**Kick-off: 400 W AC servo motor with absolute encoder**

Builders of small machine tools and handling machines need a compact servo motor for ball screws and belt drives. It bolts to a machine already drilled for a 60 mm flange and runs from our 200 V class servo amplifier. We plan 50,000 a year.

**Performance**
- 400 W: 1.3 N m continuous at 3000 r/min, 3.8 N m peak, 4500 r/min top speed.
- Amplifier output: three-phase, 129 V and 2.3 A rated, 6.9 A peak.
- Absolute position to 17 bits a turn. The turn count survives power-off on the amplifier's 3.6 V battery.
- Shaft loads at the tip: 245 N across, 98 N along, either way.

**Fixed interfaces**
- Four M5 screws on a 70 mm circle, on the diagonals; pilot 50 h7, 3 mm high.
- Plain shaft 14 h6, its tip 30 mm from the mounting face.
- Power lead: four-way plug, 2 × 2 at 4.2 mm pitch. Encoder lead: nine-way plug, 3 × 3 at 4.14 mm pitch. Each lead reaches at least 250 mm.

**Size and mass**
- At most 140 mm behind the mounting face.
- Within a 70 mm square centred on the shaft. On one side the lead exits may rise to 50 mm from the shaft's axis; the leads themselves don't count.
- At most 1.7 kg with leads.

**Environment**
- Continuous duty in a 40 °C room, bolted to an aluminium plate of 250 × 250 × 12 mm. Windings stay within insulation class B (130 °C).
- IP55, except at the shaft passage and the plugs.
- Housing metal and stator core are earthed through the power plug.

The amplifier limits current, trips on overload and brakes the motor. Processes and suppliers are open.

**Design reasoning**

**What the brief turns into**

1. **Shaft loads.** I put the bearing centres 4.5 and 82 mm behind the mounting face. The 245 N at the tip then gives 245 × 112 / 77.5 = 354 N at the front bearing and 109 N at the rear.
2. **Core diameter.** The 70 mm square isn't the real limit; the M5 screws are. They stand 35 mm from the axis and their heads are 8.5 mm wide, so the corners of the housing can reach only 30.75 mm. A wider body wouldn't allow a larger round core. I settle on a 57 mm core and a 62 mm body with a relief at each corner.

**Torque from a 57 mm core**

3. **Twelve teeth, ten magnets.** Eight magnets would also suit twelve coils, but they cog 24 times a turn and have a winding factor of 0.866. Ten cog 60 times, in smaller steps, and reach 0.933.
4. **Size of the active part.** The bore is 34 mm, the rotor 33 mm and the stack 46.9 mm. With 192 turns a phase, 2.3 A loads the gap with 24.8 kA/m. At about 1 T peak the shear is 0.933 × 24,800 × 0.707 = 16.4 kPa, and the torque 16.4 kPa × π/2 × 33.5² × 46.9 mm³ = 1.36 N m. Iron and bearings take about 0.04 N m of it.
5. **Turns.** More turns would cut the current but raise the voltage. With 48 a coil, 4500 r/min induces 1.36 × 471 / (√3 × 2.3) = 160 V, and about 180 V with cold magnets. That leaves little under 200 V, so I stop there.
6. **A core that opens.** In a closed core a winding needle needs a lane between neighbouring coils, and that lane is lost copper. I join the teeth by thin hinges at the rim instead. The stack is opened flat, wound, rolled shut and welded. Finished coils then stand 0.5 mm apart at their closest. The 134 sheets are 0.35 mm electrical steel from a progressive die.
7. **Rotor.** Ten 2.8 mm NdFeB arcs are bonded to a C45 yoke between two moulded spacers and wrapped in a 0.2 mm aramid band. The yoke is pressed on the shaft. I estimate its grip at 45 N m or more against the 3.8 N m peak, still to be tested.

**One moulding as housing, and where the heat goes**

8. **Resin body, no metal shell.** An aluminium sleeve would spread heat better. The coils need resin round them anyway, and the corner reliefs leave only about 2 mm outside the core. So the body is bakelite moulded round the wound stator. The price is that a burnt winding can't be replaced.
9. **Clamp on steel.** Resin creeps under bolts. Four steel tubes, 5 mm outside and 3.4 mm inside, are welded to the core and end flush with the body's faces. M3 × 80 bolts pass through them from the rear bracket into the front flange. At 0.6 N m each pulls about 0.6 / (0.2 × 0.003) = 1000 N. Peak torque asks 3.8 / 0.0295 = 129 N of friction at the bolt circle; 4000 N × 0.15 gives 600 N. The tubes also join core, flange and bracket to earth.
10. **Heat.** Copper loses 3 × 2.3² × 1.7 Ω × 1.33 (hot) = 36 W, and iron about 8 W. A filled silicone pad, squeezed from 2.0 to 1.6 mm, leads heat from the body's front wall to the bearing retainer and flange. Wall and retainer overlap on 740 mm² of it, so its resistance is 0.0016 / (3 × 0.00074) = 0.7 K/W. I estimate 1.5 K/W from winding to room with the plate, so 40 + 44 × 1.5 = about 105 °C.

**Shaft and bearings**

11. **Located in front.** A 6202 sits partly inside the pilot, which keeps the overhang to 34.5 mm. It carries 354 N across and up to 98 + 55 N along the shaft, with the rear spring's push, which equals about 0.56 × 354 + 1.8 × 153 = 474 N. With a rating of about 7.6 kN it lasts (7600/474)³ × 10⁶ / (3000 × 60) = 23,000 h. A 6001 behind floats against a wave spring, and an O-ring round it stops it creeping. Locating at the rear would hold the code disc more closely, but a shaft 20 K warmer than the tubes moves the disc by only 88 × 12×10⁻⁶ × 20 = 0.02 mm. A 98 N push also beats the 55 N spring and shifts the disc by the front bearing's axial play, which I must still work out against the disc's gap.
12. **Shaft.** It is C45, with ground seats. Nominal bending peaks at about 26 MPa, at the grinding groove under the front bearing's rear edge (7960 N mm on 14.6 mm). With 6 MPa of shear at peak torque and a notch factor of 3 that makes 3 × √(26² + 3 × 6²) = 84 MPa, against about 250 MPa for C45 in reversed bending. A pull bears on a shoulder. A push relies on the press fit of the front inner ring, which I estimate at 650 N against 98 N.

**Seventeen bits behind the rear bearing**

13. **Optical and interpolated.** 131,072 marks on a track of 14.5 mm radius would be 0.7 µm apart. I use 512 lines, 0.18 mm apart, and divide each by 256. Absolute code tracks share the glass disc, and a ring magnet behind it is there for counting turns on the battery. The turn sensors and the dividing circuit aren't in the model yet; they must be chosen and placed on the board.
14. **Setting the gap.** The disc runs 0.4 mm from its fixed scale. A shim from 0.1 to 1 mm under the disc hub takes up the tolerances, and the board shifts 0.3 mm in its holes for the best signals.

**Keeping water out where leads come out**

15. **Power.** Three brass pins from the wiring board and a steel pin from the core stand up out of the body. The wires are crimped to them in the open; a moulded outlet then slides down over the joints and is potted. No power wire enters the rotor's chamber.
16. **Encoder.** The cable passes a squeezed rubber bush in a boss on the cover. A ferrule inside takes a pull off the cores. A loop of wire lets the cover come off.
17. **Joints.** Both spigots are set in liquid sealant. A nitrile gasket seals the cover, whose collars limit the squeeze to a fifth.

**How it is made at 50,000 a year**

- Flange and rear bracket: die-cast A380, then turned, drilled and tapped. Casting needs draft and cored pockets; seats, spigots, faces and holes are cut afterwards.
- Body: moulded, then both spigot seats are bored in one chucking, centred on the core's bore. This protects the 0.5 mm air gap.
- Insulators, spacers, outlet, optical carrier, cover and cable boss: injection moulded, with draft on the deep walls.
- Laminations and retainer: stamped. Gasket, heat pad and nameplate: die-cut.
- Shaft, yoke, disc hub and tubes: turned; the shaft is also ground.
- Bought: bearings, magnets, slot liners, wire, optical parts, plugs, screws.

**Order of assembly**

1. Weld the stack, tubes and earth pin. Open the core; fit liners and insulators; wind, roll shut and weld.
2. Solder on the wiring board, test, mould the body and bore its seats.
3. Crimp the power wires; bond and pot the outlet.
4. Build the rotor; balance it by drilling the yoke's two lands, then magnetise it. Add retainer, bearings, flange and heat pad.
5. Guide the rotor into the stator. Close with the rear bracket and tie bolts.
6. Fit carrier, hub and shim. Centre the disc under a camera while the shaft turns, then cure its adhesive. Fit the board.
7. Lay on the gasket, plug in the encoder cable and fit the cover; add the plugs.

For service, four screws free the cover and give access to the encoder.

**Check against the brief**

| Target | Verdict |
|---|---|
| 400 W, 1.3 N m at 3000 r/min | To be tested; 1.32 N m calculated, a thin margin |
| 3.8 N m peak | To be tested; about 3.9 N m estimated |
| 129 V, 2.3 A and 6.9 A | To be tested |
| 4500 r/min | To be tested; 160 to 180 V induced, plus the winding's drop, to be set against the amplifier's highest output |
| 17 bits | Counts add up, 512 × 256 = 131,072; to be tested once the dividing circuit exists |
| Turn count on battery | To be tested; sensors still to be added |
| 245 N and 98 N | Shaft stress met, 84 of about 250 MPa; press fit to be tested |
| Mounting face, shaft, plugs | Met: four 5.8 mm holes on 70 mm, pilot 50 h7 × 3 mm, shaft 14 h6 × 30 mm; 2 × 2 at 4.2 mm, 3 × 3 at 4.14 mm |
| Leads at least 250 mm | Met, about 280 mm |
| 140 mm length | Met, 124.5 mm over the screw heads |
| 70 mm square; exits to 50 mm | Met, 62 mm; 42.7 mm |
| 1.7 kg | Met, 1.45 kg |
| Class B in a 40 °C room | To be tested; about 105 °C estimated |
| IP55 | To be tested |
| Earth | To be tested for continuity |
| 50,000 a year | Processes chosen for it; not costed |

Weak spots I accept: a plain gap at the shaft and a stator that can't be rewound. Besides the disc's gap under a push and the encoder's missing circuits, two points stay open. If the torque falls short, the stack must grow into the 15.5 mm of length left. The encoder board I expect to run at about 75 °C, so its parts must be rated above that.

design.py (build123d, millimetres) builds the pieces and their assembly, and ends with product, the parts list, where each made piece names the folder of its shop programs. Its other words: bodies: what moves as one, the first standing still; joins: how the copies of a body hold; joints: a tree, each at 0 in the pose drawn; flexible: thin and springy; cables: drawn only; order: each copy with the way it comes from, and how far; show: about six seconds of the product at work; stands: false if it is held, hung or bolted down; mounted: what a wall, door or bench holds; in_place: wound, tied or threaded where it sits; carries: the load of its use; yearly: how many are made in a year; spec: the ratings, loads, sizes and flows of such a product; drives: what moves each axis; tools: tool points with their payload; tolerances: datums, sizes and fits that matter, by piece. Part 1 of 2:

FILE: design.py
"""400 W AC servo motor with a 60 mm flange and a 17-bit absolute encoder.

The shaft points along +x and x = 0 is the mounting face. Pieces on the motor's axis are built along their
own z with y up; those behind the stator have z pointing to the rear.
"""
import math

from build123d import *


# ---- Mounting face of a 60 mm servo flange: 4 x M5 on a circle of 70, pilot 50 h7, shaft 14 h6
FLANGE, FLANGE_T, FLANGE_CORNER, FLANGE_STEP = 60, 7, 3, 1.5
MOUNT_PCD, MOUNT_HOLE = 70, 5.8
PILOT_D, PILOT_H, PILOT_RUNOUT = 50, 3, 0.02
SHAFT_D, SHAFT_OUT, SHAFT_HOLE = 14, 30, 16
PILOT_BAND, SHAFT_BAND = 0.025, 0.011  # h7 and h6, under the drawn sizes
CAST_DRAFT, MOULD_DRAFT, LEAD_IN = 1, 0.5, 0.4

# ---- Outline of body, bracket and cover: a square with a relief round each mounting bolt
BODY, LENGTH = 62, 124.5
RELIEF_R, RELIEF_SLOPE, EDGE_R = 4.25, 25, 1.4
BODY_L, BRACKET_T, GASKET_GAP = 70.5, 4, 0.8
X_BODY_FRONT = -FLANGE_T - FLANGE_STEP
X_BODY_REAR = X_BODY_FRONT - BODY_L
X_BRACKET_REAR = X_BODY_REAR - BRACKET_T
X_COVER = X_BRACKET_REAR - GASKET_GAP
COVER_L = LENGTH - 0.5 + X_COVER  # the screw heads stand 0.5 proud of its end
MARK_D, MARK_DEPTH, MARK_Y = 3, 0.5, 27  # blind locating mark in the upper relief, beside the outlet

# ---- What holds the three housings together: four tie bolts from the rear
TIE_PCD, TIE_ANGLES, TIE_L, TIE_MOUTH = 59, (60, 120, 240, 300), 80, 4.5
M3_CLEAR, M25_CLEAR = 3.4, 2.9
TIE_TUBE_D = 5  # a steel tube round each bolt, welded to the core, takes the clamp and carries earth
SPIGOT_D, SPIGOT_PLAY, SPIGOT_WALL, SPIGOT_H = 52, 0.04, 2, 2.5  # both spigots are set in liquid sealant
DOWEL_D, DOWEL_L, DOWEL_AT, DOWEL_SLIP = 2, 6, (27.3, -9.5), 2.1

# ---- Bearings: 6202 located in front, 6001 floating behind
FRONT_BORE, FRONT_OD, FRONT_W, FRONT_INNER = 15, 35, 11, 21.4
REAR_BORE, REAR_OD, REAR_W, REAR_INNER = 12, 28, 8, 17.1
X_FRONT_BEARING, X_REAR_BEARING = -10, -86  # their rear faces
SEAT_PRESS, SEAT_SLIP = 0.01, 0.02
REAR_SEAT_BAND = 0.015  # under the drawn size: the floating ring's seat lies within 28 H7, and still slides when cold
RACE_RELIEF_D, RACE_RELIEF = 29, 0.4
POCKET_R, POCKET_W, POCKET_FLOOR, POCKET_ARC = 21.8, 3.6, 1.5, 92
CORE_OUT_D, CORE_OUT_AT = 4.4, (26, 14.4)
RETAINER_OD, RETAINER_ID, RETAINER_T, RETAINER_PCD, RETAINER_SCREW_L = 47.4, 29, 1.2, 41.4, 6
RETAINER_ANGLES, RETAINER_TAP = (90, 210, 330), 6.5
WAVE_OD, WAVE_ID, WAVE_T, WAVE_FITTED = 27.5, 22, 0.3, 1.2
CREEP_CORD, CREEP_GROOVE_D, CREEP_GROOVE_W, CREEP_AT = 1.5, 30.5, 2, 4.5  # an O-ring centres the floating ring and keeps it from creeping

# ---- Stator: a jointed core of 12 teeth with one coil each
TEETH, CORE_OD, CORE_BORE, SHEET_T, SHEETS = 12, 57, 34, 0.35, 134
STACK = SHEETS * SHEET_T
TOOTH_W, SHOE_TIP, SHOE_ROOT, YOKE_FLAT, SLOT_OPENING, SLOT_CORNER = 4.6, 17.5, 18.1, 25, 1.5, 0.3
HINGE_W, HINGE_L, HINGE_EYE, JOINT_GAP = 0.35, 1.4, 0.4, 0.02  # each hinge bends along the whole of its oblong eye
PEG_D, PEG_PLAY, PEG_AT, PEG_L = 1.2, 0.15, 25.8, 2
LINER_T, LINER_BEND, LINER_LIP, LINER_OVERHANG = 0.19, 0.15, 2.2, 2
PLEAT_W, PLEAT_DEPTH = 0.4, 1.1  # the liner's fold over the joint, inside
SADDLE_R, CHEEK_H, CHEEK_W, WINDING_OD, GATE_FLAT = 0.6, 6.2, 12, 53, 0.15
SADDLE_H = LINER_OVERHANG + SADDLE_R
COIL_INNER, COIL_OUTER, COIL_BUILD, COIL_PLAY, COIL_GAP, TURNS, WIRE_D = 18.3, 24.75, 3.3, 0.02, 0.5, 48, 0.55
TAB_W, TAB_INNER, TAB_OUTER, TAB_PLAY = 2, 17.2, 18, 0.2
RING_BOARD_ID, RING_BOARD_T, EAR_MARGIN = 34.6, 1, 1.7
START_PAD_R, END_PAD_R = 23.7, 19.7
END_WALL, END_WALL_BORE, SEAT_DEPTH = 1.3, 35, 3
PAD_OD, PAD_ID, PAD_HOLE, PAD_T, PAD_GAP = 50.6, 34, 5, 2, 1.6  # the pad that leads the winding's heat into the flange
X_END_WALL = X_FRONT_BEARING - RETAINER_T - PAD_GAP
X_CORE_FRONT = X_END_WALL - END_WALL - CHEEK_H
X_CORE_REAR = X_CORE_FRONT - STACK
X_RING_BOARD = X_CORE_REAR - CHEEK_H

# ---- Rotor: 10 poles
POLES, MAGNET_T, MAGNET_ARC, BAND_T, AIR_GAP, GLUE_LINE = 10, 2.8, 32, 0.2, 0.5, 0.03
ROTOR_D = CORE_BORE - 2 * AIR_GAP
YOKE_OD = ROTOR_D - 2 * (BAND_T + MAGNET_T)
POLE_GAP = 360 / POLES - MAGNET_ARC
SPACER_T, SPACER_PLAY, FINGER_L, FINGER_PLAY = 1.5, 0.1, 3, 0.3  # the finger's play in degrees
YOKE_BORE, YOKE_PRESS, YOKE_COLLAR_D, BALANCE_LAND = 17, 0.03, 29.5, 4
YOKE_L = STACK + 2 * (SPACER_T + BALANCE_LAND)
X_YOKE = X_CORE_FRONT + SPACER_T + BALANCE_LAND
SHAFT_COLLAR_OUT, SHAFT_SHOULDER_D, SHAFT_NECK_D, SHAFT_TAIL_D = 4, 19.5, 15.6, 11.6
STUB_D, STUB_PLAY, STUB_L, STUB_TAP, STUB_MOUTH, CENTRE_D = 8, 0.02, 6.5, 9, 3.8, 2.5
GROOVE_W, GROOVE_DEPTH = 1, 0.2

# ---- Rear bracket
HUB_OD, HUB_FRONT, HUB_BORE, HUB_END = 33, 2, 12.2, 10.5
PLATFORM_D, PLATFORM_H, RECESS_DEPTH = 52.4, 2.5, 3
CARRIER_PILOT_D, CARRIER_PILOT_H, CARRIER_PLAY, BOSS_W = 20, 1.5, 0.2, 6.6
CARRIER_PCD, CARRIER_ANGLES, CARRIER_SCREW_L, CARRIER_PEG_AT, CARRIER_PEG_L = 41.4, (30, 150, 270), 8, (0, -17), 2

# ---- Encoder
X_CARRIER = X_BODY_REAR - HUB_END
CARRIER_OD, CARRIER_WALL, DECK_T, POST_D, POST_H, POST_PCD, POST_ANGLES = 51, 1.6, 2, 5, 13.5, 43, (90, 210, 330)
POST_HOLE, POST_CORE, POST_GRIP, BOARD_SCREW_D, BOARD_SCREW_L = 1.85, 2.4, 6.5, 2.2, 6.5
TRACK_R, TRACK_ANGLE, BARREL_D, BARREL_H, LED_LEDGE, LED_SLOT, CHANNEL_FLOOR, SIGHT_W = 14.5, 180, 7.8, 4, 2.8, 2.8, 0.8, 8
LED_D, LED_L, LED_RIM_D, LED_RIM, LED_TAB, LED_PITCH, LED_LEAD_D = 4.7, 5, 5.4, 0.4, 1, 2.54, 0.45  # a TO-46 can
LED_LEAD_DROP, LED_LEAD_OUT, LED_WIRE_D = 1.2, 4.5, 0.8
DISC_D, DISC_T, DISC_SEAT, DISC_FLOAT, X_DISC = 34, 1, 12, 0.25, -98
DISC_HUB_NOSE, DISC_HUB_FLANGE_D, DISC_HUB_FLANGE, DISC_HUB_WEB, HUB_SCREW_L = 3.5, 20, 2, 3.5, 10
TURN_MAGNET_D, TURN_MAGNET_T = 17, 2
RECEIVER, SCALE, SCALE_T, OPTICAL_GAP = 7, 6, 1, 0.4
SHIM_BORE, SHIM_T = 4, 0.5  # DIN 988 4 x 8, picked from 0.1 to 1 to set the optical gap
X_BOARD = X_CARRIER - POST_H
RECEIVER_H = X_DISC - DISC_T - OPTICAL_GAP - SCALE_T - X_BOARD
BOARD_D, BOARD_T, BOARD_BORE, BOARD_HOLE, LED_SOCKET_R = 50, 1.6, 8, 2.8, 21
SOCKET_Y, SOCKET_PITCH, SOCKET_ENDS, SOCKET_W, SOCKET_H, SOCKET_WALL, SOCKET_PINS_OFF = 12, 1.25, 3, 3.2, 4.2, 0.5, 0.45
BOARD_PLUG_H, BOARD_PLUG_GRIP, CRIMP_DEPTH, SOCKET_PIN = 4.4, 0.04, 3, 0.4

# ---- Encoder cover and its cable boss
COVER_BAND, COVER_STEP, COVER_WALL, COVER_END, GASKET_T = 2, 0.5, 1.9, 2.1, 1
COVER_SCREW_AT, COVER_SCREW_L, COVER_TUBE_R, WASHER_D, WASHER_T = (27, 14.5), 45, 4.2, 6, 0.7
COLLAR_D, COLLAR_PLAY = 5.6, 0.1
LEDGE_DEPTH, LEDGE_CORNER, LEDGE_R = 2.6, (23, 9), 3.5
X_CABLE, CABLE_D, BOSS_TUBE_D, BOSS_PEG_D, BOSS_PEG_Y, BOSS_PLAY = -116, 6.4, 11, 2.4, -8.3, 0.1
BOSS_REAR, BOSS_FRONT, BOSS_WIDTH, BOSS_H, BOSS_SLOPE, BOSS_WALL, BOSS_SPIGOT, BOSS_BLEND = 8, 9, 25, 8.2, 14, 1.5, 1.9, 2.5
BUSH_D, BUSH_SQUEEZE, BUSH_FLANGE_D, BUSH_FLANGE_T, BUSH_BARB = 8.6, 0.3, 10, 0.4, 1.2
FERRULE_L, FERRULE_T = 3.5, 0.5

# ---- Power outlet and nameplate
X_OUTLET, OUTLET_L, OUTLET_W, OUTLET_H, OUTLET_NECK, OUTLET_INSET = -72, 10, 20, 11.8, 1.5, 1
OUTLET_RIM, OUTLET_RIM_H, OUTLET_SEAM, OUTLET_SEAM_AT = 0.3, 0.7, 0.3, 7.1
WINDOW_L, WINDOW_W, WINDOW_DEPTH, WINDOW_PLAY, OUTLET_SPIGOT = 5, 16, 1, 0.1, 0.8
WELL_FLOOR, WELL_WALL, WELL_FRONT, POTTING_BELOW = 3, 1.4, 2.2, 1
LEAD_D, LEAD_HOLE, LEAD_PITCH, SLEEVE_D = 1.9, 2.5, 3.8, 7
PIN_D, PIN_BEND, PIN_HOLE, PIN_TAIL, PIN_Y, PIN_TOP, EARTH_SEAM = 1, 1.5, 1.3, 1.1, 27.2, 33.5, 6
SPLICE_D, SPLICE_L = 2.2, 8
VENT_PITCH, VENT_DEPTH, VENTS = 6.6, 1.2, ((9.3, 1.8, 2), (6.3, 3, 1.4))  # height, width, size upward
PLATE_L, PLATE_H, PLATE_R, PLATE_T, X_PLATE = 30, 24, 2.5, 0.2, -25.4

# ---- Plugs: Mini-Fit 2 x 2 at 4.2 for power, Mini MATE-N-LOK 3 x 3 at 4.14 for the encoder
POWER_PITCH, POWER_BODY, POWER_BODY_L, POWER_TOWER, POWER_TOWER_L, POWER_CONTACT_D = 4.2, 9.6, 10.3, 3.7, 9.3, 2.3
SIGNAL_PITCH, SIGNAL_BODY, SIGNAL_BODY_L, SIGNAL_TOWER, SIGNAL_TOWER_L, SIGNAL_CONTACT_D = 4.14, 13.4, 12, 3.3, 11, 2
CONTACT_L, CONTACT_SUNK, CONTACT_WALL, CORE_D = 13, 1.2, 0.3, 1
SHELL_W, SHELL_FRONT, SHELL_WAIST, SHELL_NECK, SHELL_REAR, SHELL_CLAMP_H = 17, 11, -2, -7.5, -15.5, 10
SHELL_SCREW_AT, SHELL_SCREW_L, SHELL_HOLE, JACKET_GRIP = (-5.8, -12), 9.5, 2.4, 0.4
TIE_LOOP_L, TIE_LOOP_W, TIE_BAND_W, TIE_BAND_T = 23, 21, 2.5, 1


def polar(radius, angle):
    return radius * math.cos(math.radians(angle)), radius * math.sin(math.radians(angle))


def rise(run, angle):
    return run * math.tan(math.radians(angle))


def four_ways(x, y):
    return [(x, y), (-x, y), (-x, -y), (x, -y)]


MOUNT_HOLES = four_ways(*polar(MOUNT_PCD / 2, 45))
TIE_HOLES = [polar(TIE_PCD / 2, a) for a in TIE_ANGLES]
COVER_HOLES = four_ways(*COVER_SCREW_AT)
RETAINER_HOLES = [polar(RETAINER_PCD / 2, a) for a in RETAINER_ANGLES]
CARRIER_HOLES = [polar(CARRIER_PCD / 2, a) for a in CARRIER_ANGLES]
POSTS = [polar(POST_PCD / 2, a) for a in POST_ANGLES]
TRACK_AT = polar(TRACK_R, TRACK_ANGLE)
TOOTH_ANGLES = [k * 360 / TEETH for k in range(TEETH)]
HALF_PITCH = 180 / TEETH
slot_half = lambda x, gap: rise(x, HALF_PITCH) - gap / 2 / math.cos(math.radians(HALF_PITCH))  # from a tooth's middle to the gap between it and the next
COIL_HALF = TOOTH_W / 2 + LINER_T + COIL_PLAY
coil_build = lambda x: min(slot_half(x, COIL_GAP) - COIL_HALF, COIL_BUILD)
COIL_KNEE = COIL_INNER + (COIL_BUILD - coil_build(COIL_INNER)) / rise(1, HALF_PITCH)
SOCKET_WAYS, LED_WAYS = ([((k - (ways - 1) / 2) * SOCKET_PITCH, 0) for k in range(ways)] for ways in (9, 2))
LEAD_OFFSETS = [(k - 1.5) * LEAD_PITCH for k in range(4)]
*PHASE_OFFSETS, EARTH_OFFSET = LEAD_OFFSETS
LEAD_PADS = [(-y, PIN_Y) for y in PHASE_OFFSETS]
EARTH_Y = math.sqrt((CORE_OD / 2 + PIN_D / 2) ** 2 - EARTH_OFFSET ** 2)  # where the earth pin lies on the core's rim
LEAD_PIN = (X_RING_BOARD - RING_BOARD_T - PIN_TAIL - X_OUTLET, PIN_TOP - PIN_Y)  # its legs along the axis and upward
EARTH_PIN = (X_CORE_REAR + EARTH_SEAM - X_OUTLET, PIN_TOP - EARTH_Y)
LED_LEAD_AT = polar(LED_PITCH / 2, 45)[0]
BRACKET_DOWEL_AT = (-DOWEL_AT[0], DOWEL_AT[1])
LOW = (Align.CENTER, Align.CENTER, Align.MIN)
HIGH = (Align.CENTER, Align.CENTER, Align.MAX)


# ======================================================================== shared sketches
def half_section(*corners):
    """The section of a round shape, as (radius, z) corners."""
    with BuildSketch(Plane.XZ) as section:
        Polygon(*corners, align=None)
    return section.sketch


def countersink(hole, mouth, z, way):
    """The section of a 90 degree countersink whose mouth lies at z and which runs that way."""
    return half_section((0, z), (mouth / 2, z), (hole / 2, z + way * (mouth - hole) / 2), (0, z + way * (mouth - hole) / 2))


def outline(inset=0, edge=None):
    """The motor's section, drawn in by inset all round."""
    half, relief, bolt = BODY / 2 - inset, RELIEF_R + inset, MOUNT_HOLES[0][0]
    floor = lambda x: bolt - relief / math.cos(math.radians(RELIEF_SLOPE)) - rise(x - bolt, RELIEF_SLOPE)
    wall, edge = bolt - relief, EDGE_R - inset if edge is None else edge
    quarter = [(half, floor(half)), (wall, floor(wall)), (wall, half)]
    side = quarter + [(-x, y) for x, y in reversed(quarter)]
    with BuildSketch() as section:
        Polygon(*side, *[(-x, -y) for x, y in side], align=None)
        if edge:
            fillet([v for v in section.vertices() if max(abs(v.X), abs(v.Y)) > half - 0.01], edge)
        fillet([v for v in section.vertices() if abs(abs(v.X) - wall) + abs(abs(v.Y) - floor(wall)) < 0.01], relief)
    return section.sketch


def on_plane(sketch, z):
    return sketch.moved(Pos(0, 0, z))


def drafted(sketch, z, height, angle):
    """A prism of the sketch that starts at z and narrows by the angle."""
    with BuildPart() as prism:
        extrude(on_plane(sketch, z), amount=height, dir=(0, 0, 1))
        draft([f for f in prism.faces() if abs(f.normal_at().Z) < 0.5], Plane.XY.offset(z), math.copysign(angle, height))
    return prism.part


# ======================================================================== housings
def flange_plate(stock=0):
    """The square plate and the step behind it; stock stands on both machined faces."""
    with BuildPart() as plate:
        with BuildSketch(Plane.XY.offset(-FLANGE_T)):
            RectangleRounded(FLANGE, FLANGE, FLANGE_CORNER)
        extrude(amount=FLANGE_T + stock, taper=CAST_DRAFT)
        add(drafted(outline((BODY - FLANGE) / 2, 0.8), -FLANGE_T, -FLANGE_STEP - stock, CAST_DRAFT))
    return plate.part


def flange_pockets():
    # Three cored pockets between the bearing's hub and the spigot, and four in the plate's thick corners
    depth = -X_FRONT_BEARING - POCKET_FLOOR + 1
    with BuildPart() as pockets:
        with BuildSketch(Plane.XY.offset(X_FRONT_BEARING - 1)):
            for angle in RETAINER_ANGLES:
                SlotArc(CenterArc((0, 0), POCKET_R, angle + 60 - POCKET_ARC / 2, POCKET_ARC, mode=Mode.PRIVATE), POCKET_W)
        extrude(amount=depth, dir=(0, 0, 1), taper=2)
        with Locations(*[(x, y, -POCKET_FLOOR) for x, y in four_ways(*CORE_OUT_AT)]):
            Cone(CORE_OUT_D / 2, CORE_OUT_D / 2 - rise(depth, 2), depth, align=HIGH)
        fillet(pockets.edges().group_by(Axis.Z)[-1], 0.8)
    return pockets.part


def make_front_flange():
    spigot, tip, seat = (SPIGOT_D - SPIGOT_PLAY) / 2, X_BODY_FRONT - SPIGOT_H, (FRONT_OD + SEAT_SLIP) / 2
    inner, shoulder = SPIGOT_D / 2 - SPIGOT_WALL, X_FRONT_BEARING + FRONT_W
    with BuildPart() as flange:
        add(flange_plate())
        revolve(half_section((0, 0), (PILOT_D / 2, 0), (PILOT_D / 2, PILOT_H - 0.3), (PILOT_D / 2 - 0.3, PILOT_H), (0, PILOT_H)), Axis.Z)
        revolve(half_section((0, X_BODY_FRONT), (spigot, X_BODY_FRONT), (spigot, tip + LEAD_IN), (spigot - LEAD_IN, tip), (inner + 0.6, tip),
                             (inner, X_FRONT_BEARING), (0, X_FRONT_BEARING)), Axis.Z)
        add(flange_pockets(), mode=Mode.SUBTRACT)
        # Seat of the 6202, with a relief that clears its inner ring, and the shaft's passage
        revolve(half_section((0, X_FRONT_BEARING), (seat + LEAD_IN, X_FRONT_BEARING), (seat, X_FRONT_BEARING + LEAD_IN), (seat, shoulder),
                             (RACE_RELIEF_D / 2, shoulder), (RACE_RELIEF_D / 2 - RACE_RELIEF, shoulder + RACE_RELIEF), (SHAFT_HOLE / 2, shoulder + RACE_RELIEF),
                             (SHAFT_HOLE / 2, PILOT_H - LEAD_IN), (SHAFT_HOLE / 2 + LEAD_IN, PILOT_H), (0, PILOT_H)), Axis.Z, mode=Mode.SUBTRACT)
        with Locations(*MOUNT_HOLES):
            CounterSinkHole(MOUNT_HOLE / 2, MOUNT_HOLE / 2 + 0.2, counter_sink_angle=90)
        with Locations(*TIE_HOLES):  # tapped M3
            CounterSinkHole(1.5, TIE_MOUTH / 2, counter_sink_angle=90)
        with Locations(*[(x, y, X_FRONT_BEARING) for x, y in RETAINER_HOLES]):  # tapped M2.5
            Cylinder(1.25, RETAINER_TAP + 1.5, align=LOW, mode=Mode.SUBTRACT)
        with Locations((*DOWEL_AT, X_BODY_FRONT)):
            Cylinder(DOWEL_D / 2, DOWEL_L / 2 + 1, align=LOW, mode=Mode.SUBTRACT)
    return flange.part


CORE_FROM = X_CORE_REAR - X_BODY_REAR  # heights in the body, from its rear face
BOARD_FROM = CORE_FROM - CHEEK_H - RING_BOARD_T
WINDING_TO = CORE_FROM + STACK + CHEEK_H
OUTLET_FROM = X_OUTLET - X_BODY_REAR


def core_outline():
    """The core's rim, with a notch behind each tooth; four of them hold the tie tubes."""
    with BuildSketch() as rim:
        Circle(CORE_OD / 2)
        with PolarLocations(TIE_PCD / 2, TEETH):
            Circle(TIE_TUBE_D / 2, mode=Mode.SUBTRACT)
    return rim.sketch


def board_outline():
    """The wiring board's rim, with an ear for the three lead pins."""
    (left, _), (right, _) = min(LEAD_PADS), max(LEAD_PADS)
    with BuildSketch() as rim:
        Circle(WINDING_OD / 2)
        with Locations(((left + right) / 2, 0)):
            Rectangle(right - left + 2 * EAR_MARGIN, PIN_Y + EAR_MARGIN, align=(Align.CENTER, Align.MIN))
        fillet([v for v in rim.vertices() if v.Y > WINDING_OD / 4], 0.8)
    return rim.sketch


def terminal_pin(run, height):
    """A wire bent square at the origin: one leg runs along x, the other stands up."""
    with BuildPart() as pin:
        with BuildLine() as path:
            FilletPolyline((0, 0, height), (0, 0, 0), (run, 0, 0), radius=PIN_BEND)
        with BuildSketch(Plane.XY.offset(height)):
            Circle(PIN_D / 2)
        sweep(path=path.line)
    return pin.part


def make_lead_pin():
    return terminal_pin(*LEAD_PIN)


def make_earth_pin():
    return terminal_pin(*EARTH_PIN)


def make_tie_tube():
    with BuildPart() as tube:
        Cylinder(TIE_TUBE_D / 2, BODY_L, align=LOW)
        Hole(M3_CLEAR / 2)
    return tube.part


def wound_stator():
    # The room that core, tubes, coils, wiring board and pins take in the body. The resin between the turns isn't drawn
    upright = lambda x, y: Location(Plane((x, y, OUTLET_FROM), x_dir=(0, 0, 1), z_dir=(0, 1, 0)))
    rim, ear, lead_pin, earth_pin = core_outline(), board_outline(), make_lead_pin(), make_earth_pin()
    with BuildPart() as stator:
        extrude(on_plane(rim, CORE_FROM), amount=STACK)
        with Locations((0, 0, BOARD_FROM)):
            Cylinder(WINDING_OD / 2, WINDING_TO - BOARD_FROM, align=LOW)
        extrude(on_plane(ear.rotate(Axis.Y, 180), BOARD_FROM), amount=RING_BOARD_T, dir=(0, 0, 1))
        with Locations(*TIE_HOLES):
            Cylinder(TIE_TUBE_D / 2, BODY_L, align=LOW)
        with Locations(*[Rot(0, 0, a) * Pos(WINDING_OD / 2 + 0.5, 0, BOARD_FROM) for a in TIE_ANGLES]):  # the chinks between tubes and insulators may stay empty
            Box(3, TIE_TUBE_D - 1, WINDING_TO - BOARD_FROM, align=LOW)
        with Locations(*[upright(x, PIN_Y) for x in PHASE_OFFSETS]):
            add(lead_pin)
        with Locations((*polar(CORE_OD / 2, math.degrees(math.atan2(EARTH_Y, EARTH_OFFSET))), CORE_FROM + EARTH_SEAM / 2)):  # the earth pin's weld
            Cylinder(0.4 * PIN_D, EARTH_SEAM + 0.4)
        with Locations(upright(EARTH_OFFSET, EARTH_Y)):
            add(earth_pin)
    return stator.part


def outlet_window():
    # The shallow seat of the outlet, from which the four pins stand up
    with BuildPart() as window:
        with BuildSketch(Plane.XZ.offset(-BODY / 2 - 1)):
            with Locations((0, OUTLET_FROM)):
                RectangleRounded(WINDOW_W + 0.1, WINDOW_L + 0.1, 1)
        extrude(amount=WINDOW_DEPTH + 1, taper=1)
    return window.part


MARK_X = -(MOUNT_HOLES[0][0] - RELIEF_R) + rise(OUTLET_FROM, MOULD_DRAFT)
SCREW_ROOM = 3  # for the tips of the cover screws


def mark_pin(length):
    with BuildPart() as pin:
        with Locations(Location((MARK_X + MARK_DEPTH, MARK_Y, OUTLET_FROM), (0, -90, 0))):
            Cylinder(MARK_D / 2, length, align=LOW)
    return pin.part


def body_moulding(stock=0):
    """The stator's resin body as it leaves the mould; stock stands in the two seats."""
    seat, wall, lean = SPIGOT_D / 2 - stock, WINDING_TO + END_WALL, rise(SEAT_DEPTH, 2) if stock else 0
    with BuildPart() as body:
        add(drafted(outline(), 0, BODY_L, MOULD_DRAFT))
        add(wound_stator(), mode=Mode.SUBTRACT)
        revolve(half_section((0, 0), (seat + lean, 0), (seat, SEAT_DEPTH), (END_WALL_BORE / 2 + 0.1, SEAT_DEPTH), (END_WALL_BORE / 2, BOARD_FROM), (0, BOARD_FROM)),
                Axis.Z, mode=Mode.SUBTRACT)
        revolve(half_section((0, WINDING_TO), (END_WALL_BORE / 2, WINDING_TO), (END_WALL_BORE / 2 + 0.1, wall + stock), (seat, wall + stock), (seat + lean, BODY_L),
                             (0, BODY_L)), Axis.Z, mode=Mode.SUBTRACT)
        for z, way in ((0, 1), (BODY_L, -1)):
            revolve(countersink(2 * seat, SPIGOT_D + 2 * LEAD_IN, z, way), Axis.Z, mode=Mode.SUBTRACT)
        add(outlet_window(), mode=Mode.SUBTRACT)
        add(mark_pin(2), mode=Mode.SUBTRACT)
        with Locations(*COVER_HOLES):
            Cylinder(M3_CLEAR / 2, SCREW_ROOM, align=LOW, mode=Mode.SUBTRACT)
        with Locations(DOWEL_AT, (*DOWEL_AT, BODY_L - DOWEL_L / 2 - 0.5)):
            Cylinder(DOWEL_SLIP / 2, DOWEL_L / 2 + 0.5, align=LOW, mode=Mode.SUBTRACT)
    return body.part


def make_stator_body():
    return body_moulding()


def make_heat_pad():
    """Soft silicone filled with alumina, 3 W/mK, drawn free; the body's end wall squeezes it by a fifth onto the retainer, whose screw heads locate it."""
    with BuildPart() as pad:
        with BuildSketch():
            Circle(PAD_OD / 2)
            Circle(PAD_ID / 2, mode=Mode.SUBTRACT)
            with Locations(*RETAINER_HOLES):
                Circle(PAD_HOLE / 2, mode=Mode.SUBTRACT)
        extrude(amount=PAD_T)
    return pad.part


def bracket_plate(stock=0):
    """The rear bracket's plate with the platform that pilots the cover, the hub and the carrier's three bosses."""
    top = BRACKET_T + PLATFORM_H
    with BuildPart() as plate:
        add(drafted(outline(-rise(stock, CAST_DRAFT)), -stock, BRACKET_T + stock, CAST_DRAFT))
        rim = PLATFORM_D / 2 - rise(PLATFORM_H, 3)
        revolve(half_section((0, BRACKET_T), (PLATFORM_D / 2, BRACKET_T), (rim, top - LEAD_IN), (rim - LEAD_IN, top), (0, top)), Axis.Z)
        with BuildSketch(Plane.XY.offset(top)) as hub:
            Circle(HUB_OD / 2 + 0.3)
            with PolarLocations(CARRIER_PCD / 4, 3, start_angle=CARRIER_ANGLES[0]):
                SlotCenterToCenter(CARRIER_PCD / 2, BOSS_W)
            fillet([v for v in hub.vertices() if abs(math.hypot(v.X, v.Y) - HUB_OD / 2 - 0.3) < 0.01 and abs(v.Y) > 0.01], 1)
        extrude(amount=HUB_END - top + stock, taper=3)
        fillet([e for e in plate.edges() if abs(e.center().Z - top) < 0.01 and math.hypot(*tuple(e @ 0.5)[:2]) < rim - 2 * LEAD_IN], 0.6)
    return plate.part


def bracket_recess():
    """The cored ring between hub and spigot."""
    with BuildPart() as recess:
        with BuildSketch(Plane.XY.offset(-SPIGOT_H - 1)) as ring:
            Circle(SPIGOT_D / 2 - SPIGOT_WALL + 0.2)
            Circle(HUB_OD / 2 - 0.2, mode=Mode.SUBTRACT)
        extrude(amount=SPIGOT_H + 1 + RECESS_DEPTH, taper=3)
        fillet(recess.edges().group_by(Axis.Z)[-1], 1)
    return recess.part


WAVE_FLOOR = X_BODY_REAR - X_REAR_BEARING + WAVE_FITTED
RECESS_MIDDLE = (SPIGOT_D / 2 - SPIGOT_WALL + HUB_OD / 2) / 2


def make_rear_bracket():
    spigot, seat, pilot = (SPIGOT_D - SPIGOT_PLAY) / 2, (REAR_OD + SEAT_SLIP) / 2, (CARRIER_PILOT_D - CARRIER_PLAY) / 2
    end = HUB_END + CARRIER_PILOT_H
    with BuildPart() as bracket:
        add(bracket_plate())
        revolve(half_section((0, 0), (spigot, 0), (spigot, LEAD_IN - SPIGOT_H), (spigot - LEAD_IN, -SPIGOT_H), (RECESS_MIDDLE, -SPIGOT_H),
                             (RECESS_MIDDLE, -HUB_FRONT), (0, -HUB_FRONT)), Axis.Z)
        revolve(half_section((0, HUB_END), (pilot, HUB_END), (pilot, end - LEAD_IN), (pilot - LEAD_IN, end), (0, end)), Axis.Z)
        add(bracket_recess(), mode=Mode.SUBTRACT)
        # Sliding seat of the 6001, the wave spring's floor and the shaft's passage
        revolve(half_section((0, -HUB_FRONT), (seat + LEAD_IN, -HUB_FRONT), (seat, LEAD_IN - HUB_FRONT), (seat, WAVE_FLOOR), (HUB_BORE / 2, WAVE_FLOOR),
                             (HUB_BORE / 2, end), (0, end)), Axis.Z, mode=Mode.SUBTRACT)
        with Locations((0, 0, CREEP_AT)):  # groove of the O-ring
            Cylinder(CREEP_GROOVE_D / 2, CREEP_GROOVE_W, mode=Mode.SUBTRACT)
        with Locations(*TIE_HOLES):
            Hole(M3_CLEAR / 2)
        with Locations(*COVER_HOLES, *CARRIER_HOLES):  # tapped M3
            Hole(1.5)
        with Locations(BRACKET_DOWEL_AT):
            Hole(DOWEL_D / 2)
        with Locations((*CARRIER_PEG_AT, HUB_END)):
            Cylinder(DOWEL_SLIP / 2, CARRIER_PEG_L + 0.5, align=HIGH, mode=Mode.SUBTRACT)
    return bracket.part


def cover_room_outline():
    """The inside of the cover at its mouth, round the four screw tubes."""
    with BuildSketch() as room:
        add(outline(COVER_STEP + COVER_WALL, 1.5))
        with Locations(*COVER_HOLES):
            Circle(COVER_TUBE_R, mode=Mode.SUBTRACT)
        on_tube = lambda v: abs(math.hypot(abs(v.X) - COVER_SCREW_AT[0], abs(v.Y) - COVER_SCREW_AT[1]) - COVER_TUBE_R) < 0.01
        fillet([v for v in room.vertices() if on_tube(v) and abs(abs(v.Y) - COVER_SCREW_AT[1]) > 0.01], 1.2)
    return room.sketch


def cover_ledges(grown=0):
    """The four steps in the cover's end on which the screw heads lie."""
    size = 20
    with BuildPart() as ledges:
        with BuildSketch(Plane.XY.offset(COVER_L + 1)):
            with Locations(*four_ways(LEDGE_CORNER[0] + size / 2, LEDGE_CORNER[1] + size / 2)):
                RectangleRounded(size + 2 * grown + 0.6, size + 2 * grown + 0.6, LEDGE_R + grown)
        extrude(amount=-LEDGE_DEPTH - 1 - grown, taper=-2 if grown else 5)
    return ledges.part


CABLE_FROM = X_COVER - X_CABLE
COVER_TOP = BODY / 2 - COVER_STEP - rise(CABLE_FROM - COVER_BAND, MOULD_DRAFT)
LEDGE_AT = COVER_L - LEDGE_DEPTH
TUBE_MOUTH = M3_CLEAR + 0.66


def cover_top_holes():
    # Holes for the cable boss's tube and its peg
    with BuildPart() as holes:
        with BuildSketch(Plane.XZ.offset(-BODY / 2)):
            with Locations((0, CABLE_FROM)):
                Circle((BOSS_TUBE_D + 2 * BOSS_PLAY) / 2)
            with Locations((-BOSS_PEG_Y, CABLE_FROM)):
                Circle((BOSS_PEG_D + 2 * BOSS_PLAY) / 2)
        extrude(amount=4, taper=MOULD_DRAFT)
    return holes.part


def make_encoder_cover():
    with BuildPart() as room:
        add(drafted(cover_room_outline(), 0, COVER_L - COVER_END, MOULD_DRAFT))
        add(cover_ledges(COVER_WALL), mode=Mode.SUBTRACT)
    with BuildPart() as cover:
        add(drafted(outline(COVER_STEP), COVER_BAND, COVER_L - COVER_BAND, MOULD_DRAFT))
        chamfer(cover.edges().group_by(Axis.Z)[-1], 0.3)
        add(drafted(outline(), 0, COVER_BAND, CAST_DRAFT))
        add(cover_ledges(), mode=Mode.SUBTRACT)
        add(room.part, mode=Mode.SUBTRACT)
        with Locations(*COVER_HOLES):  # four collars pass the gasket and seat on the bracket
            Cylinder(COLLAR_D / 2, GASKET_GAP, align=HIGH)
        with Locations(*[(x, y, -GASKET_GAP) for x, y in COVER_HOLES]):
            Cone(TUBE_MOUTH / 2, M3_CLEAR / 2, LEDGE_AT + GASKET_GAP, align=LOW, mode=Mode.SUBTRACT)
        add(cover_top_holes(), mode=Mode.SUBTRACT)
    return cover.part


def make_cover_gasket():
    """Nitrile of 40 Shore A, drawn at its free thickness; the cover's collars let it be squeezed by a fifth."""
    with BuildPart() as gasket:
        with BuildSketch():
            add(outline(0.2))
            add(cover_room_outline(), mode=Mode.SUBTRACT)
            with Locations(*COVER_HOLES):
                Circle((COLLAR_D + COLLAR_PLAY) / 2, mode=Mode.SUBTRACT)
        extrude(amount=GASKET_T)
    return gasket.part


def boss_block(inset=0):
    """The cable boss's outside, or its inside if drawn in by the wall."""
    height, rear, front, side = BOSS_H - inset, inset - BOSS_REAR, BOSS_FRONT - inset, BOSS_WIDTH / 2 - inset
    with BuildPart() as block:
        with BuildSketch(Plane.XZ) as flank:
            Polygon((rear, 0), (front, 0), (front - rise(height, BOSS_SLOPE), height), (rear + rise(height, 1), height), align=None)
            fillet(flank.vertices().group_by(Axis.Y)[-1].sort_by(Axis.X)[-1], BOSS_BLEND - inset)
        extrude(amount=BOSS_WIDTH, both=True)
        with BuildSketch(Plane.YZ):
            Trapezoid(2 * side, height + 1, 88, align=(Align.CENTER, Align.MIN))
        extrude(amount=BOSS_WIDTH, both=True, mode=Mode.INTERSECT)
        fillet([e for e in block.edges() if e.center().Z > 0.01 and (abs(e.center().Y) > 1 or e.center().X < 0)], 0.8)
    return block.part


def make_cable_boss():
    with BuildPart() as pockets:
        add(boss_block(BOSS_WALL))
        with BuildSketch():  # a web ties the tube to both walls
            Rectangle(2 * BOSS_WIDTH, 6)
        extrude(amount=BOSS_H, taper=-1, mode=Mode.SUBTRACT)
    with BuildPart() as boss:
        add(boss_block())
        add(pockets.part, mode=Mode.SUBTRACT)
        with BuildSketch(Plane.XY.offset(-BOSS_SPIGOT)):
            Circle(BOSS_TUBE_D / 2 - 0.05)
            with Locations((0, BOSS_PEG_Y)):
                Circle(BOSS_PEG_D / 2 - 0.05)
        extrude(amount=BOSS_SPIGOT + BOSS_H - 1, taper=-1)
        with Locations((0, 0, -BOSS_SPIGOT)):
            Cone(BUSH_D / 2 - 0.1, BUSH_D / 2 + 0.1, BOSS_H + BOSS_SPIGOT, align=LOW, mode=Mode.SUBTRACT)
        with Locations((0, BOSS_PEG_Y, BOSS_H)):
            Cone(1.6, 1.8, 0.3, align=HIGH, mode=Mode.SUBTRACT)
    return boss.part


def make_cable_bush():
    """A rubber bush, drawn free: the boss squeezes its wall by an eighth onto the cable, and its barb catches under the tube."""
    under, skin = -BOSS_H - BOSS_SPIGOT, (BUSH_D + BUSH_SQUEEZE) / 2
    with BuildPart() as bush:
        revolve(half_section((CABLE_D / 2, BUSH_FLANGE_T), (BUSH_FLANGE_D / 2, BUSH_FLANGE_T), (BUSH_FLANGE_D / 2, 0), (skin + 0.1, 0), (skin - 0.1, under),
                             (skin + 0.3, under), (skin - 0.4, under - BUSH_BARB), (CABLE_D / 2, under - BUSH_BARB)), Axis.Z)
    return bush.part


def outlet_well():
    with BuildPart() as well:
        with BuildSketch(Plane.XY.offset(OUTLET_H)):
            with Locations(((WELL_WALL - WELL_FRONT) / 2, 0)):
                RectangleRounded(OUTLET_L - WELL_WALL - WELL_FRONT, OUTLET_W - 2 * WELL_WALL, 0.8)
        extrude(amount=WELL_FLOOR - OUTLET_H, taper=1)
    return well.part


def make_power_outlet():
    with BuildPart() as outlet:
        with BuildSketch(Plane.XY.offset(OUTLET_NECK)):
            RectangleRounded(OUTLET_L, OUTLET_W, 0.8)
        extrude(amount=OUTLET_H - OUTLET_RIM_H - OUTLET_NECK, taper=0.7)
        with BuildSketch(Plane.XY.offset(OUTLET_H - OUTLET_RIM_H)):  # the stepped rim
            RectangleRounded(OUTLET_L - 2 * OUTLET_RIM - 0.2, OUTLET_W - 2 * OUTLET_RIM - 0.2, 0.6)
        extrude(amount=OUTLET_RIM_H, taper=1)
        fillet(outlet.edges().group_by(Axis.Z)[-1], 0.2)
        with BuildSketch(Plane.XY.offset(OUTLET_NECK)):
            RectangleRounded(OUTLET_L - 2 * OUTLET_INSET, OUTLET_W - 2 * OUTLET_INSET, 0.8)
        extrude(amount=-OUTLET_NECK, taper=2)
        with BuildSketch():  # the spigot in the body's window
            RectangleRounded(WINDOW_L - 2 * WINDOW_PLAY, WINDOW_W - 2 * WINDOW_PLAY, 1)
        extrude(amount=-OUTLET_SPIGOT, taper=1)
        add(outlet_well(), mode=Mode.SUBTRACT)
        with Locations(*[(0, y, -OUTLET_SPIGOT) for y in LEAD_OFFSETS]):
            Cone(LEAD_HOLE / 2, LEAD_HOLE / 2 + 0.1, OUTLET_SPIGOT + WELL_FLOOR, align=LOW, mode=Mode.SUBTRACT)
        with BuildSketch(Plane.YZ.offset(OUTLET_L / 2)):
            for z, width, height in VENTS:
                with Locations(*[(k * VENT_PITCH, z) for k in (-1, 0, 1)]):
                    RectangleRounded(width, height, 0.3)
        extrude(amount=-VENT_DEPTH, taper=2, mode=Mode.SUBTRACT)
        with Locations((OUTLET_L / 2, 0, OUTLET_SEAM_AT)):  # the seam across the front
            Box(2 * OUTLET_SEAM, OUTLET_W, OUTLET_SEAM, mode=Mode.SUBTRACT)
    return outlet.part


def make_potting():
    with BuildPart() as potting:
        add(outlet_well())
        split(bisect_by=Plane.XY.offset(OUTLET_H - POTTING_BELOW), keep=Keep.BOTTOM)
        with Locations(*[(0, y) for y in LEAD_OFFSETS]):
            Cylinder(LEAD_D / 2, OUTLET_H, align=LOW, mode=Mode.SUBTRACT)
            Cylinder(SPLICE_D / 2 + 0.05, SPLICE_L - WINDOW_DEPTH + 0.1, align=LOW, mode=Mode.SUBTRACT)
    return potting.part


def make_nameplate():
    with BuildPart() as plate:
        with BuildSketch():
            RectangleRounded(PLATE_L, PLATE_H, PLATE_R)
        extrude(amount=PLATE_T)
    return plate.part


# ======================================================================== stator
def slot_corners():
    """One side of a slot that lies along x, from the shoe's tip to the joint in the yoke."""
    tip = (SHOE_TIP, slot_half(SHOE_TIP, SLOT_OPENING))
    on_tooth = [tip, (SHOE_ROOT, TOOTH_W / 2), (YOKE_FLAT, TOOTH_W / 2), (YOKE_FLAT, rise(YOKE_FLAT, HALF_PITCH))]
    return [tuple(Vector(*p).rotate(Axis.Z, -HALF_PITCH))[:2] for p in on_tooth]


def slot_outline(corner):
    side = slot_corners()
    mouth = (CORE_BORE / 2 - 1, -SLOT_OPENING / 2)
    with BuildSketch() as slot:
        Polygon(mouth, *side, *[(x, -y) for x, y in reversed([mouth, *side[:-1]])], align=None)
        fillet([v for v in slot.vertices() if v.X > side[0][0] + 0.1], corner)
    return slot.sketch


HINGE_AT = CORE_OD / 2 - HINGE_W - HINGE_EYE / 2
SEAM_ANGLE, *HINGE_ANGLES = [a + HALF_PITCH for a in TOOTH_ANGLES]


def make_lamination():
    """Twelve teeth, sheared apart but for eleven thin hinges at the rim. The stack is opened flat, wound tooth by tooth, rolled shut and welded at the twelfth joint."""
    slot = slot_outline(SLOT_CORNER)
    with BuildPart() as sheet:
        with BuildSketch():
            add(core_outline())
            Circle(CORE_BORE / 2, mode=Mode.SUBTRACT)
            with PolarLocations(0, TEETH, start_angle=HALF_PITCH):
                add(slot, mode=Mode.SUBTRACT)
                Rectangle(HINGE_AT, JOINT_GAP, align=(Align.MIN, Align.CENTER), mode=Mode.SUBTRACT)
            with Locations(*[Rot(0, 0, a) * Pos(HINGE_AT, 0) for a in HINGE_ANGLES]):
                SlotOverall(HINGE_L, HINGE_EYE, rotation=90, mode=Mode.SUBTRACT)
            Rectangle(CORE_OD, JOINT_GAP, rotation=SEAM_ANGLE, align=(Align.MIN, Align.CENTER), mode=Mode.SUBTRACT)
            with PolarLocations(PEG_AT, TEETH):  # behind the tooth, where the flux parts
                Circle(PEG_D / 2, mode=Mode.SUBTRACT)
        extrude(amount=SHEET_T)
    return sheet.part


def liner_path():
    """The corners of the liner's outside, from one lip to the other."""
    tip, root, back, (joint, _) = slot_corners()
    lip = tuple(Vector(*root) + (Vector(*tip) - Vector(*root)).normalized() * LINER_LIP)[:2]
    side = [lip, root, back, (joint - rise(PLEAT_W / 2, HALF_PITCH), -PLEAT_W / 2), (joint - PLEAT_DEPTH, -PLEAT_W / 2)]
    return side + [(x, -y) for x, y in reversed(side)]


def make_slot_liner():
    """It stands out of both ends of the core and laps the insulators; its lips cover the shoes.

    Its pleat spans the joint while the core lies open, and folds in between the coils as the core is rolled shut."""
    bends = [LINER_BEND + LINER_T] * 3 + [LINER_BEND]
    with BuildPart() as liner:
        with BuildSketch():
            with BuildLine():
                FilletPolyline(*liner_path(), radius=bends + bends[::-1])
                offset(amount=LINER_T, side=Side.LEFT)
            make_face()
        extrude(amount=STACK + 2 * LINER_OVERHANG, dir=(0, 0, 1))
    return liner.part


def tooth_insulator(tab):
    """A saddle with two cheeks on the end of a tooth, which lies along x. It has the tooth's outline, so that the liners lie on its flanks."""
    half, shoe = TOOTH_W / 2, [(x, slot_half(x, SLOT_OPENING)) for x in (CORE_BORE / 2 - 1, SHOE_TIP)] + [(SHOE_ROOT, TOOTH_W / 2)]
    with BuildPart() as insulator:
        with BuildSketch(Plane.YZ.offset(SHOE_TIP)) as saddle:
            Polygon((-half, 0), (half, 0), (half - 0.03, SADDLE_H), (0.03 - half, SADDLE_H), align=None)
            fillet(saddle.vertices().group_by(Axis.Y)[-1], SADDLE_R)
        extrude(amount=PEG_AT - SHOE_TIP)
        with BuildSketch():
            Polygon(*[(x, -y) for x, y in shoe], *reversed(shoe), align=None)
            Circle(CORE_BORE / 2 + 0.05, mode=Mode.SUBTRACT)
        extrude(amount=CHEEK_H, taper=MOULD_DRAFT)
        with BuildSketch():
            with Locations((YOKE_FLAT, 0)):
                Rectangle(WINDING_OD / 2 - GATE_FLAT - YOKE_FLAT, CHEEK_W, align=(Align.MIN, Align.CENTER))
            Circle(WINDING_OD / 2, mode=Mode.INTERSECT)
        extrude(amount=CHEEK_H, taper=MOULD_DRAFT)
        with Locations((PEG_AT, 0, 0)):
            Cylinder((PEG_D - PEG_PLAY) / 2, PEG_L, align=HIGH)
        chamfer(insulator.edges().group_by(Axis.Z)[0], 0.2)
        if tab:
            with Locations((TAB_INNER, 0, CHEEK_H)):
                Box(TAB_OUTER - TAB_INNER, TAB_W, RING_BOARD_T, align=(Align.MIN, Align.CENTER, Align.MIN))
    return insulator.part


def make_front_insulator():
    return tooth_insulator(tab=False)


def make_rear_insulator():
    """Its tab locates the wiring board."""
    return tooth_insulator(tab=True)


def make_coil():
    # Wire of 0.6 over its enamel, laid on the open core in layers of 10, 10, 10, 10, 6 and 2, where 51 turns have room; drawn as one body
    width, length, corner = 2 * COIL_HALF, STACK + 2 * SADDLE_H, COIL_HALF - TOOTH_W / 2 + SADDLE_R
    with BuildPart() as coil:
        for x in (COIL_INNER, COIL_KNEE, COIL_OUTER):
            build = coil_build(x)
            with BuildSketch(Plane.YZ.offset(x)):
                RectangleRounded(width + 2 * build, length + 2 * build, corner + build)
        loft(ruled=True)
        with BuildSketch(Plane.YZ):
            RectangleRounded(width, length, SADDLE_R)
        extrude(amount=CORE_OD / 2, mode=Mode.SUBTRACT)
    return coil.part


def make_wiring_board():
    rim = board_outline()
    with BuildPart() as board:
        with BuildSketch():
            add(rim)
            Circle(RING_BOARD_ID / 2, mode=Mode.SUBTRACT)
            with PolarLocations(TAB_OUTER + TAB_PLAY - 1.5, TEETH):
                RectangleRounded(3, TAB_W + 2 * TAB_PLAY + 0.2, 0.5, mode=Mode.SUBTRACT)
            with Locations(*LEAD_PADS):
                Circle(PIN_HOLE / 2, mode=Mode.SUBTRACT)
        extrude(amount=RING_BOARD_T)
    return board.part


# ======================================================================== rotor
X_SHAFT_END = X_DISC + SHIM_T
X_DISC_HUB = X_DISC + DISC_HUB_FLANGE + DISC_HUB_NOSE
# Steps of the shaft from its tip: diameter, and the x where the step ends
SHAFT_STEPS = [(SHAFT_D, SHAFT_COLLAR_OUT), (FRONT_BORE + SEAT_PRESS, X_FRONT_BEARING), (SHAFT_SHOULDER_D, X_YOKE), (YOKE_BORE + YOKE_PRESS, X_YOKE - YOKE_L),
               (SHAFT_NECK_D, X_REAR_BEARING + REAR_W), (REAR_BORE + SEAT_PRESS, X_REAR_BEARING - 0.5), (SHAFT_TAIL_D, X_SHAFT_END + STUB_L), (STUB_D - STUB_PLAY, X_SHAFT_END)]
# Run-outs for the grinding wheel at the three ground shoulders: diameter of the seat, and the x of the groove's rear flank
SHAFT_GROOVES = [(FRONT_BORE, X_FRONT_BEARING), (YOKE_BORE, X_YOKE - GROOVE_W), (REAR_BORE, X_REAR_BEARING + REAR_W - GROOVE_W)]
# The three press seats: diameter, and the x of their middle
PRESS_SEATS = [(FRONT_BORE + SEAT_PRESS, X_FRONT_BEARING + FRONT_W / 2), (YOKE_BORE + YOKE_PRESS, X_YOKE - YOKE_L / 2), (REAR_BORE + SEAT_PRESS, X_REAR_BEARING + REAR_W / 2)]


def shaft_profile():
    """The shaft's outside as (radius, z) from tip to tail; each step leads in with a chamfer where the next leaves room."""
    corners, start = [], SHAFT_OUT
    sizes = [0, *[d for d, _ in SHAFT_STEPS], 0]
    for k, (d, end) in enumerate(SHAFT_STEPS):
        before, after = (min(LEAD_IN, (d - other) / 2) for other in (sizes[k], sizes[k + 2]))
        corners += [(d / 2 - before, start), (d / 2, start - before)] if before > 0 else [(d / 2, start)]
        corners += [(d / 2, end + after), (d / 2 - after, end)] if after > 0 else [(d / 2, end)]
        start = end
    return [p for k, p in enumerate(corners) if k == 0 or math.dist(p, corners[k - 1]) > 1e-6]

def make_shaft():
    with BuildPart() as shaft:
        revolve(half_section((0, SHAFT_OUT - rise(CENTRE_D / 2, 60)), (CENTRE_D / 2, SHAFT_OUT), *shaft_profile(), (0, X_SHAFT_END)), Axis.Z)
        for d, z in SHAFT_GROOVES:
            floor = d / 2 - GROOVE_DEPTH
            revolve(half_section((floor, z), (floor + 0.5, z), (floor + 0.5, z + GROOVE_W), (floor, z + GROOVE_W)), Axis.Z, mode=Mode.SUBTRACT)
        with Locations((0, 0, X_SHAFT_END)):  # tapped M3
            Cylinder(1.5, STUB_TAP + 1.5, align=LOW, mode=Mode.SUBTRACT)
        revolve(countersink(3, STUB_MOUTH, X_SHAFT_END, 1), Axis.Z, mode=Mode.SUBTRACT)
    return shaft.part


def make_rotor_yoke():
    """A steel sleeve. The front spacer stops against its collar; collar and tail are the two lands that are drilled to balance the rotor."""
    bore, seat, collar = YOKE_BORE / 2, YOKE_OD / 2 - GLUE_LINE, YOKE_COLLAR_D / 2
    with BuildPart() as yoke:
        revolve(half_section((bore + LEAD_IN, 0), (collar, 0), (collar, BALANCE_LAND), (seat, BALANCE_LAND), (seat, YOKE_L - LEAD_IN), (seat - LEAD_IN, YOKE_L),
                             (bore + LEAD_IN, YOKE_L), (bore, YOKE_L - LEAD_IN), (bore, LEAD_IN)), Axis.Z)
    return yoke.part


def make_magnet():
    inner, outer = YOKE_OD / 2, YOKE_OD / 2 + MAGNET_T
    with BuildPart() as magnet:
        revolve(half_section((inner, 0), (outer, 0), (outer, STACK), (inner, STACK)), Axis.Z, MAGNET_ARC)
        chamfer([e for e in magnet.edges() if abs(e.center().Z) < 0.01 and abs(math.hypot(e.center().X, e.center().Y) - inner) < 0.01], 0.4)
    return magnet.part


def make_magnet_spacer():
    """A ring at each end of the magnets, whose fingers stand between them and set the pole pitch."""
    inner, outer, finger = (YOKE_OD + SPACER_PLAY) / 2, ROTOR_D / 2 - BAND_T - SPACER_PLAY / 2, POLE_GAP - FINGER_PLAY
    root, tip = inner + SPACER_PLAY, outer - SPACER_PLAY
    with BuildPart() as spacer:
        revolve(half_section((inner + 0.3, 0), (outer, 0), (outer, SPACER_T), (inner, SPACER_T), (inner, 0.3)), Axis.Z)
        with BuildSketch(Plane.XY.offset(SPACER_T)):
            with PolarLocations(0, POLES):
                Polygon(polar(root, -finger / 2), polar(tip, -finger / 2), polar(tip, finger / 2), polar(root, finger / 2), align=None)
        extrude(amount=FINGER_L)
        chamfer(spacer.edges().group_by(Axis.Z)[-1], 0.2)
    return spacer.part


def ring(outside, bore, height):
    with BuildPart() as part:
        Cylinder(outside / 2, height, align=LOW)
        Hole(bore / 2)
    return part.part


def make_magnet_band():
    return ring(ROTOR_D, ROTOR_D - 2 * BAND_T, STACK)


def race(inner, width, play):
    """The section of the ring of balls that runs in the inner ring's groove."""
    with BuildSketch(Plane.XZ) as balls:
        with Locations((inner / 2 + width / 8, width / 2)):
            Circle(width / 4 - play)
    return balls.sketch


def outer_ring(outside, inner, width):
    # A ball bearing's outer ring
    with BuildPart() as part:
        Cylinder(outside / 2, width, align=LOW)
        chamfer(part.edges().filter_by(GeomType.CIRCLE), 0.5)
        Hole(inner / 2 + 0.05)
        revolve(race(inner, width, 0.05), Axis.Z)
        for z in (0, width - 0.3):
            with Locations((0, 0, z)):
                Cylinder(outside / 2 - 2.7, 0.3, align=LOW, mode=Mode.SUBTRACT)
    return part.part


def inner_ring(bore, inner, width):
    with BuildPart() as part:
        add(ring(inner, bore, width))
        chamfer(part.edges().filter_by(GeomType.CIRCLE).group_by(SortBy.RADIUS)[0], 0.3)
        revolve(race(inner, width, 0), Axis.Z, mode=Mode.SUBTRACT)
    return part.part


def make_bearing_retainer():
    with BuildPart() as retainer:
        with BuildSketch():
            Circle(RETAINER_OD / 2)
            Circle(RETAINER_ID / 2, mode=Mode.SUBTRACT)
            with Locations(*RETAINER_HOLES):
                Circle(M25_CLEAR / 2, mode=Mode.SUBTRACT)
        extrude(amount=RETAINER_T)
    return retainer.part


def make_creep_ring():
    """Drawn free: its groove squeezes it by a sixth onto the rear bearing."""
    with BuildPart() as o_ring:
        Torus((REAR_OD + CREEP_CORD) / 2, CREEP_CORD / 2)
    return o_ring.part


def make_wave_spring():
    # Four waves, 2.5 high when free, press the rear bearing's outer ring with about 55 N; drawn as fitted, with straight crests
    step, swing = (WAVE_OD + WAVE_ID) / 8, WAVE_FITTED - WAVE_T
    crests = [(k * step, swing * (k % 2)) for k in range(-3, 4)]
    with BuildPart() as spring:
        with BuildSketch(Plane.XZ):
            with BuildLine():
                for lift in (0, WAVE_T):
                    for (x0, z0), (x1, z1) in zip(crests, crests[1:]):
                        Bezier((x0, z0 + lift), (x0 + 0.4 * step, z0 + lift), (x1 - 0.4 * step, z1 + lift), (x1, z1 + lift))
                for x, z in (crests[0], crests[-1]):
                    Line((x, z), (x, z + WAVE_T))
            make_face()
        extrude(amount=WAVE_OD, both=True)
        with BuildSketch(Plane.XY.offset(-1)):
            Rectangle(2 * WAVE_OD, 3 * WAVE_OD)
            Circle(WAVE_OD / 2, mode=Mode.SUBTRACT)
            Circle(WAVE_ID / 2)
        extrude(amount=WAVE_FITTED + 2, mode=Mode.SUBTRACT)
    return spring.part


# ======================================================================== encoder
DISC_SHOULDER = DISC_HUB_NOSE + DISC_HUB_FLANGE
DISC_HUB_L = DISC_SHOULDER + DISC_HUB_WEB


def make_disc_hub():
    """Its screw clamps it on the shim at any angle; the board is taught the winding's electrical zero afterwards.

    Disc and ring magnet float round its spigot in elastic adhesive: the tracks can be centred, and the warm hub doesn't burst them."""
    bore, seat, flange = STUB_D / 2, DISC_SEAT / 2 - DISC_FLOAT, DISC_HUB_FLANGE_D / 2
    with BuildPart() as hub:
        revolve(half_section((bore + LEAD_IN, 0), (DISC_SEAT / 2, 0), (DISC_SEAT / 2, DISC_HUB_NOSE), (flange, DISC_HUB_NOSE), (flange, DISC_SHOULDER), (seat, DISC_SHOULDER),
                             (seat, DISC_HUB_L - LEAD_IN), (seat - LEAD_IN, DISC_HUB_L), (M3_CLEAR / 2, DISC_HUB_L), (M3_CLEAR / 2, DISC_SHOULDER), (bore, DISC_SHOULDER),
                             (bore, LEAD_IN)), Axis.Z)
    return hub.part


def make_code_disc():
    with BuildPart() as disc:
        add(ring(DISC_D, DISC_SEAT, DISC_T))
        chamfer(disc.edges().filter_by(GeomType.CIRCLE).group_by(SortBy.RADIUS)[0], 0.25)
    return disc.part
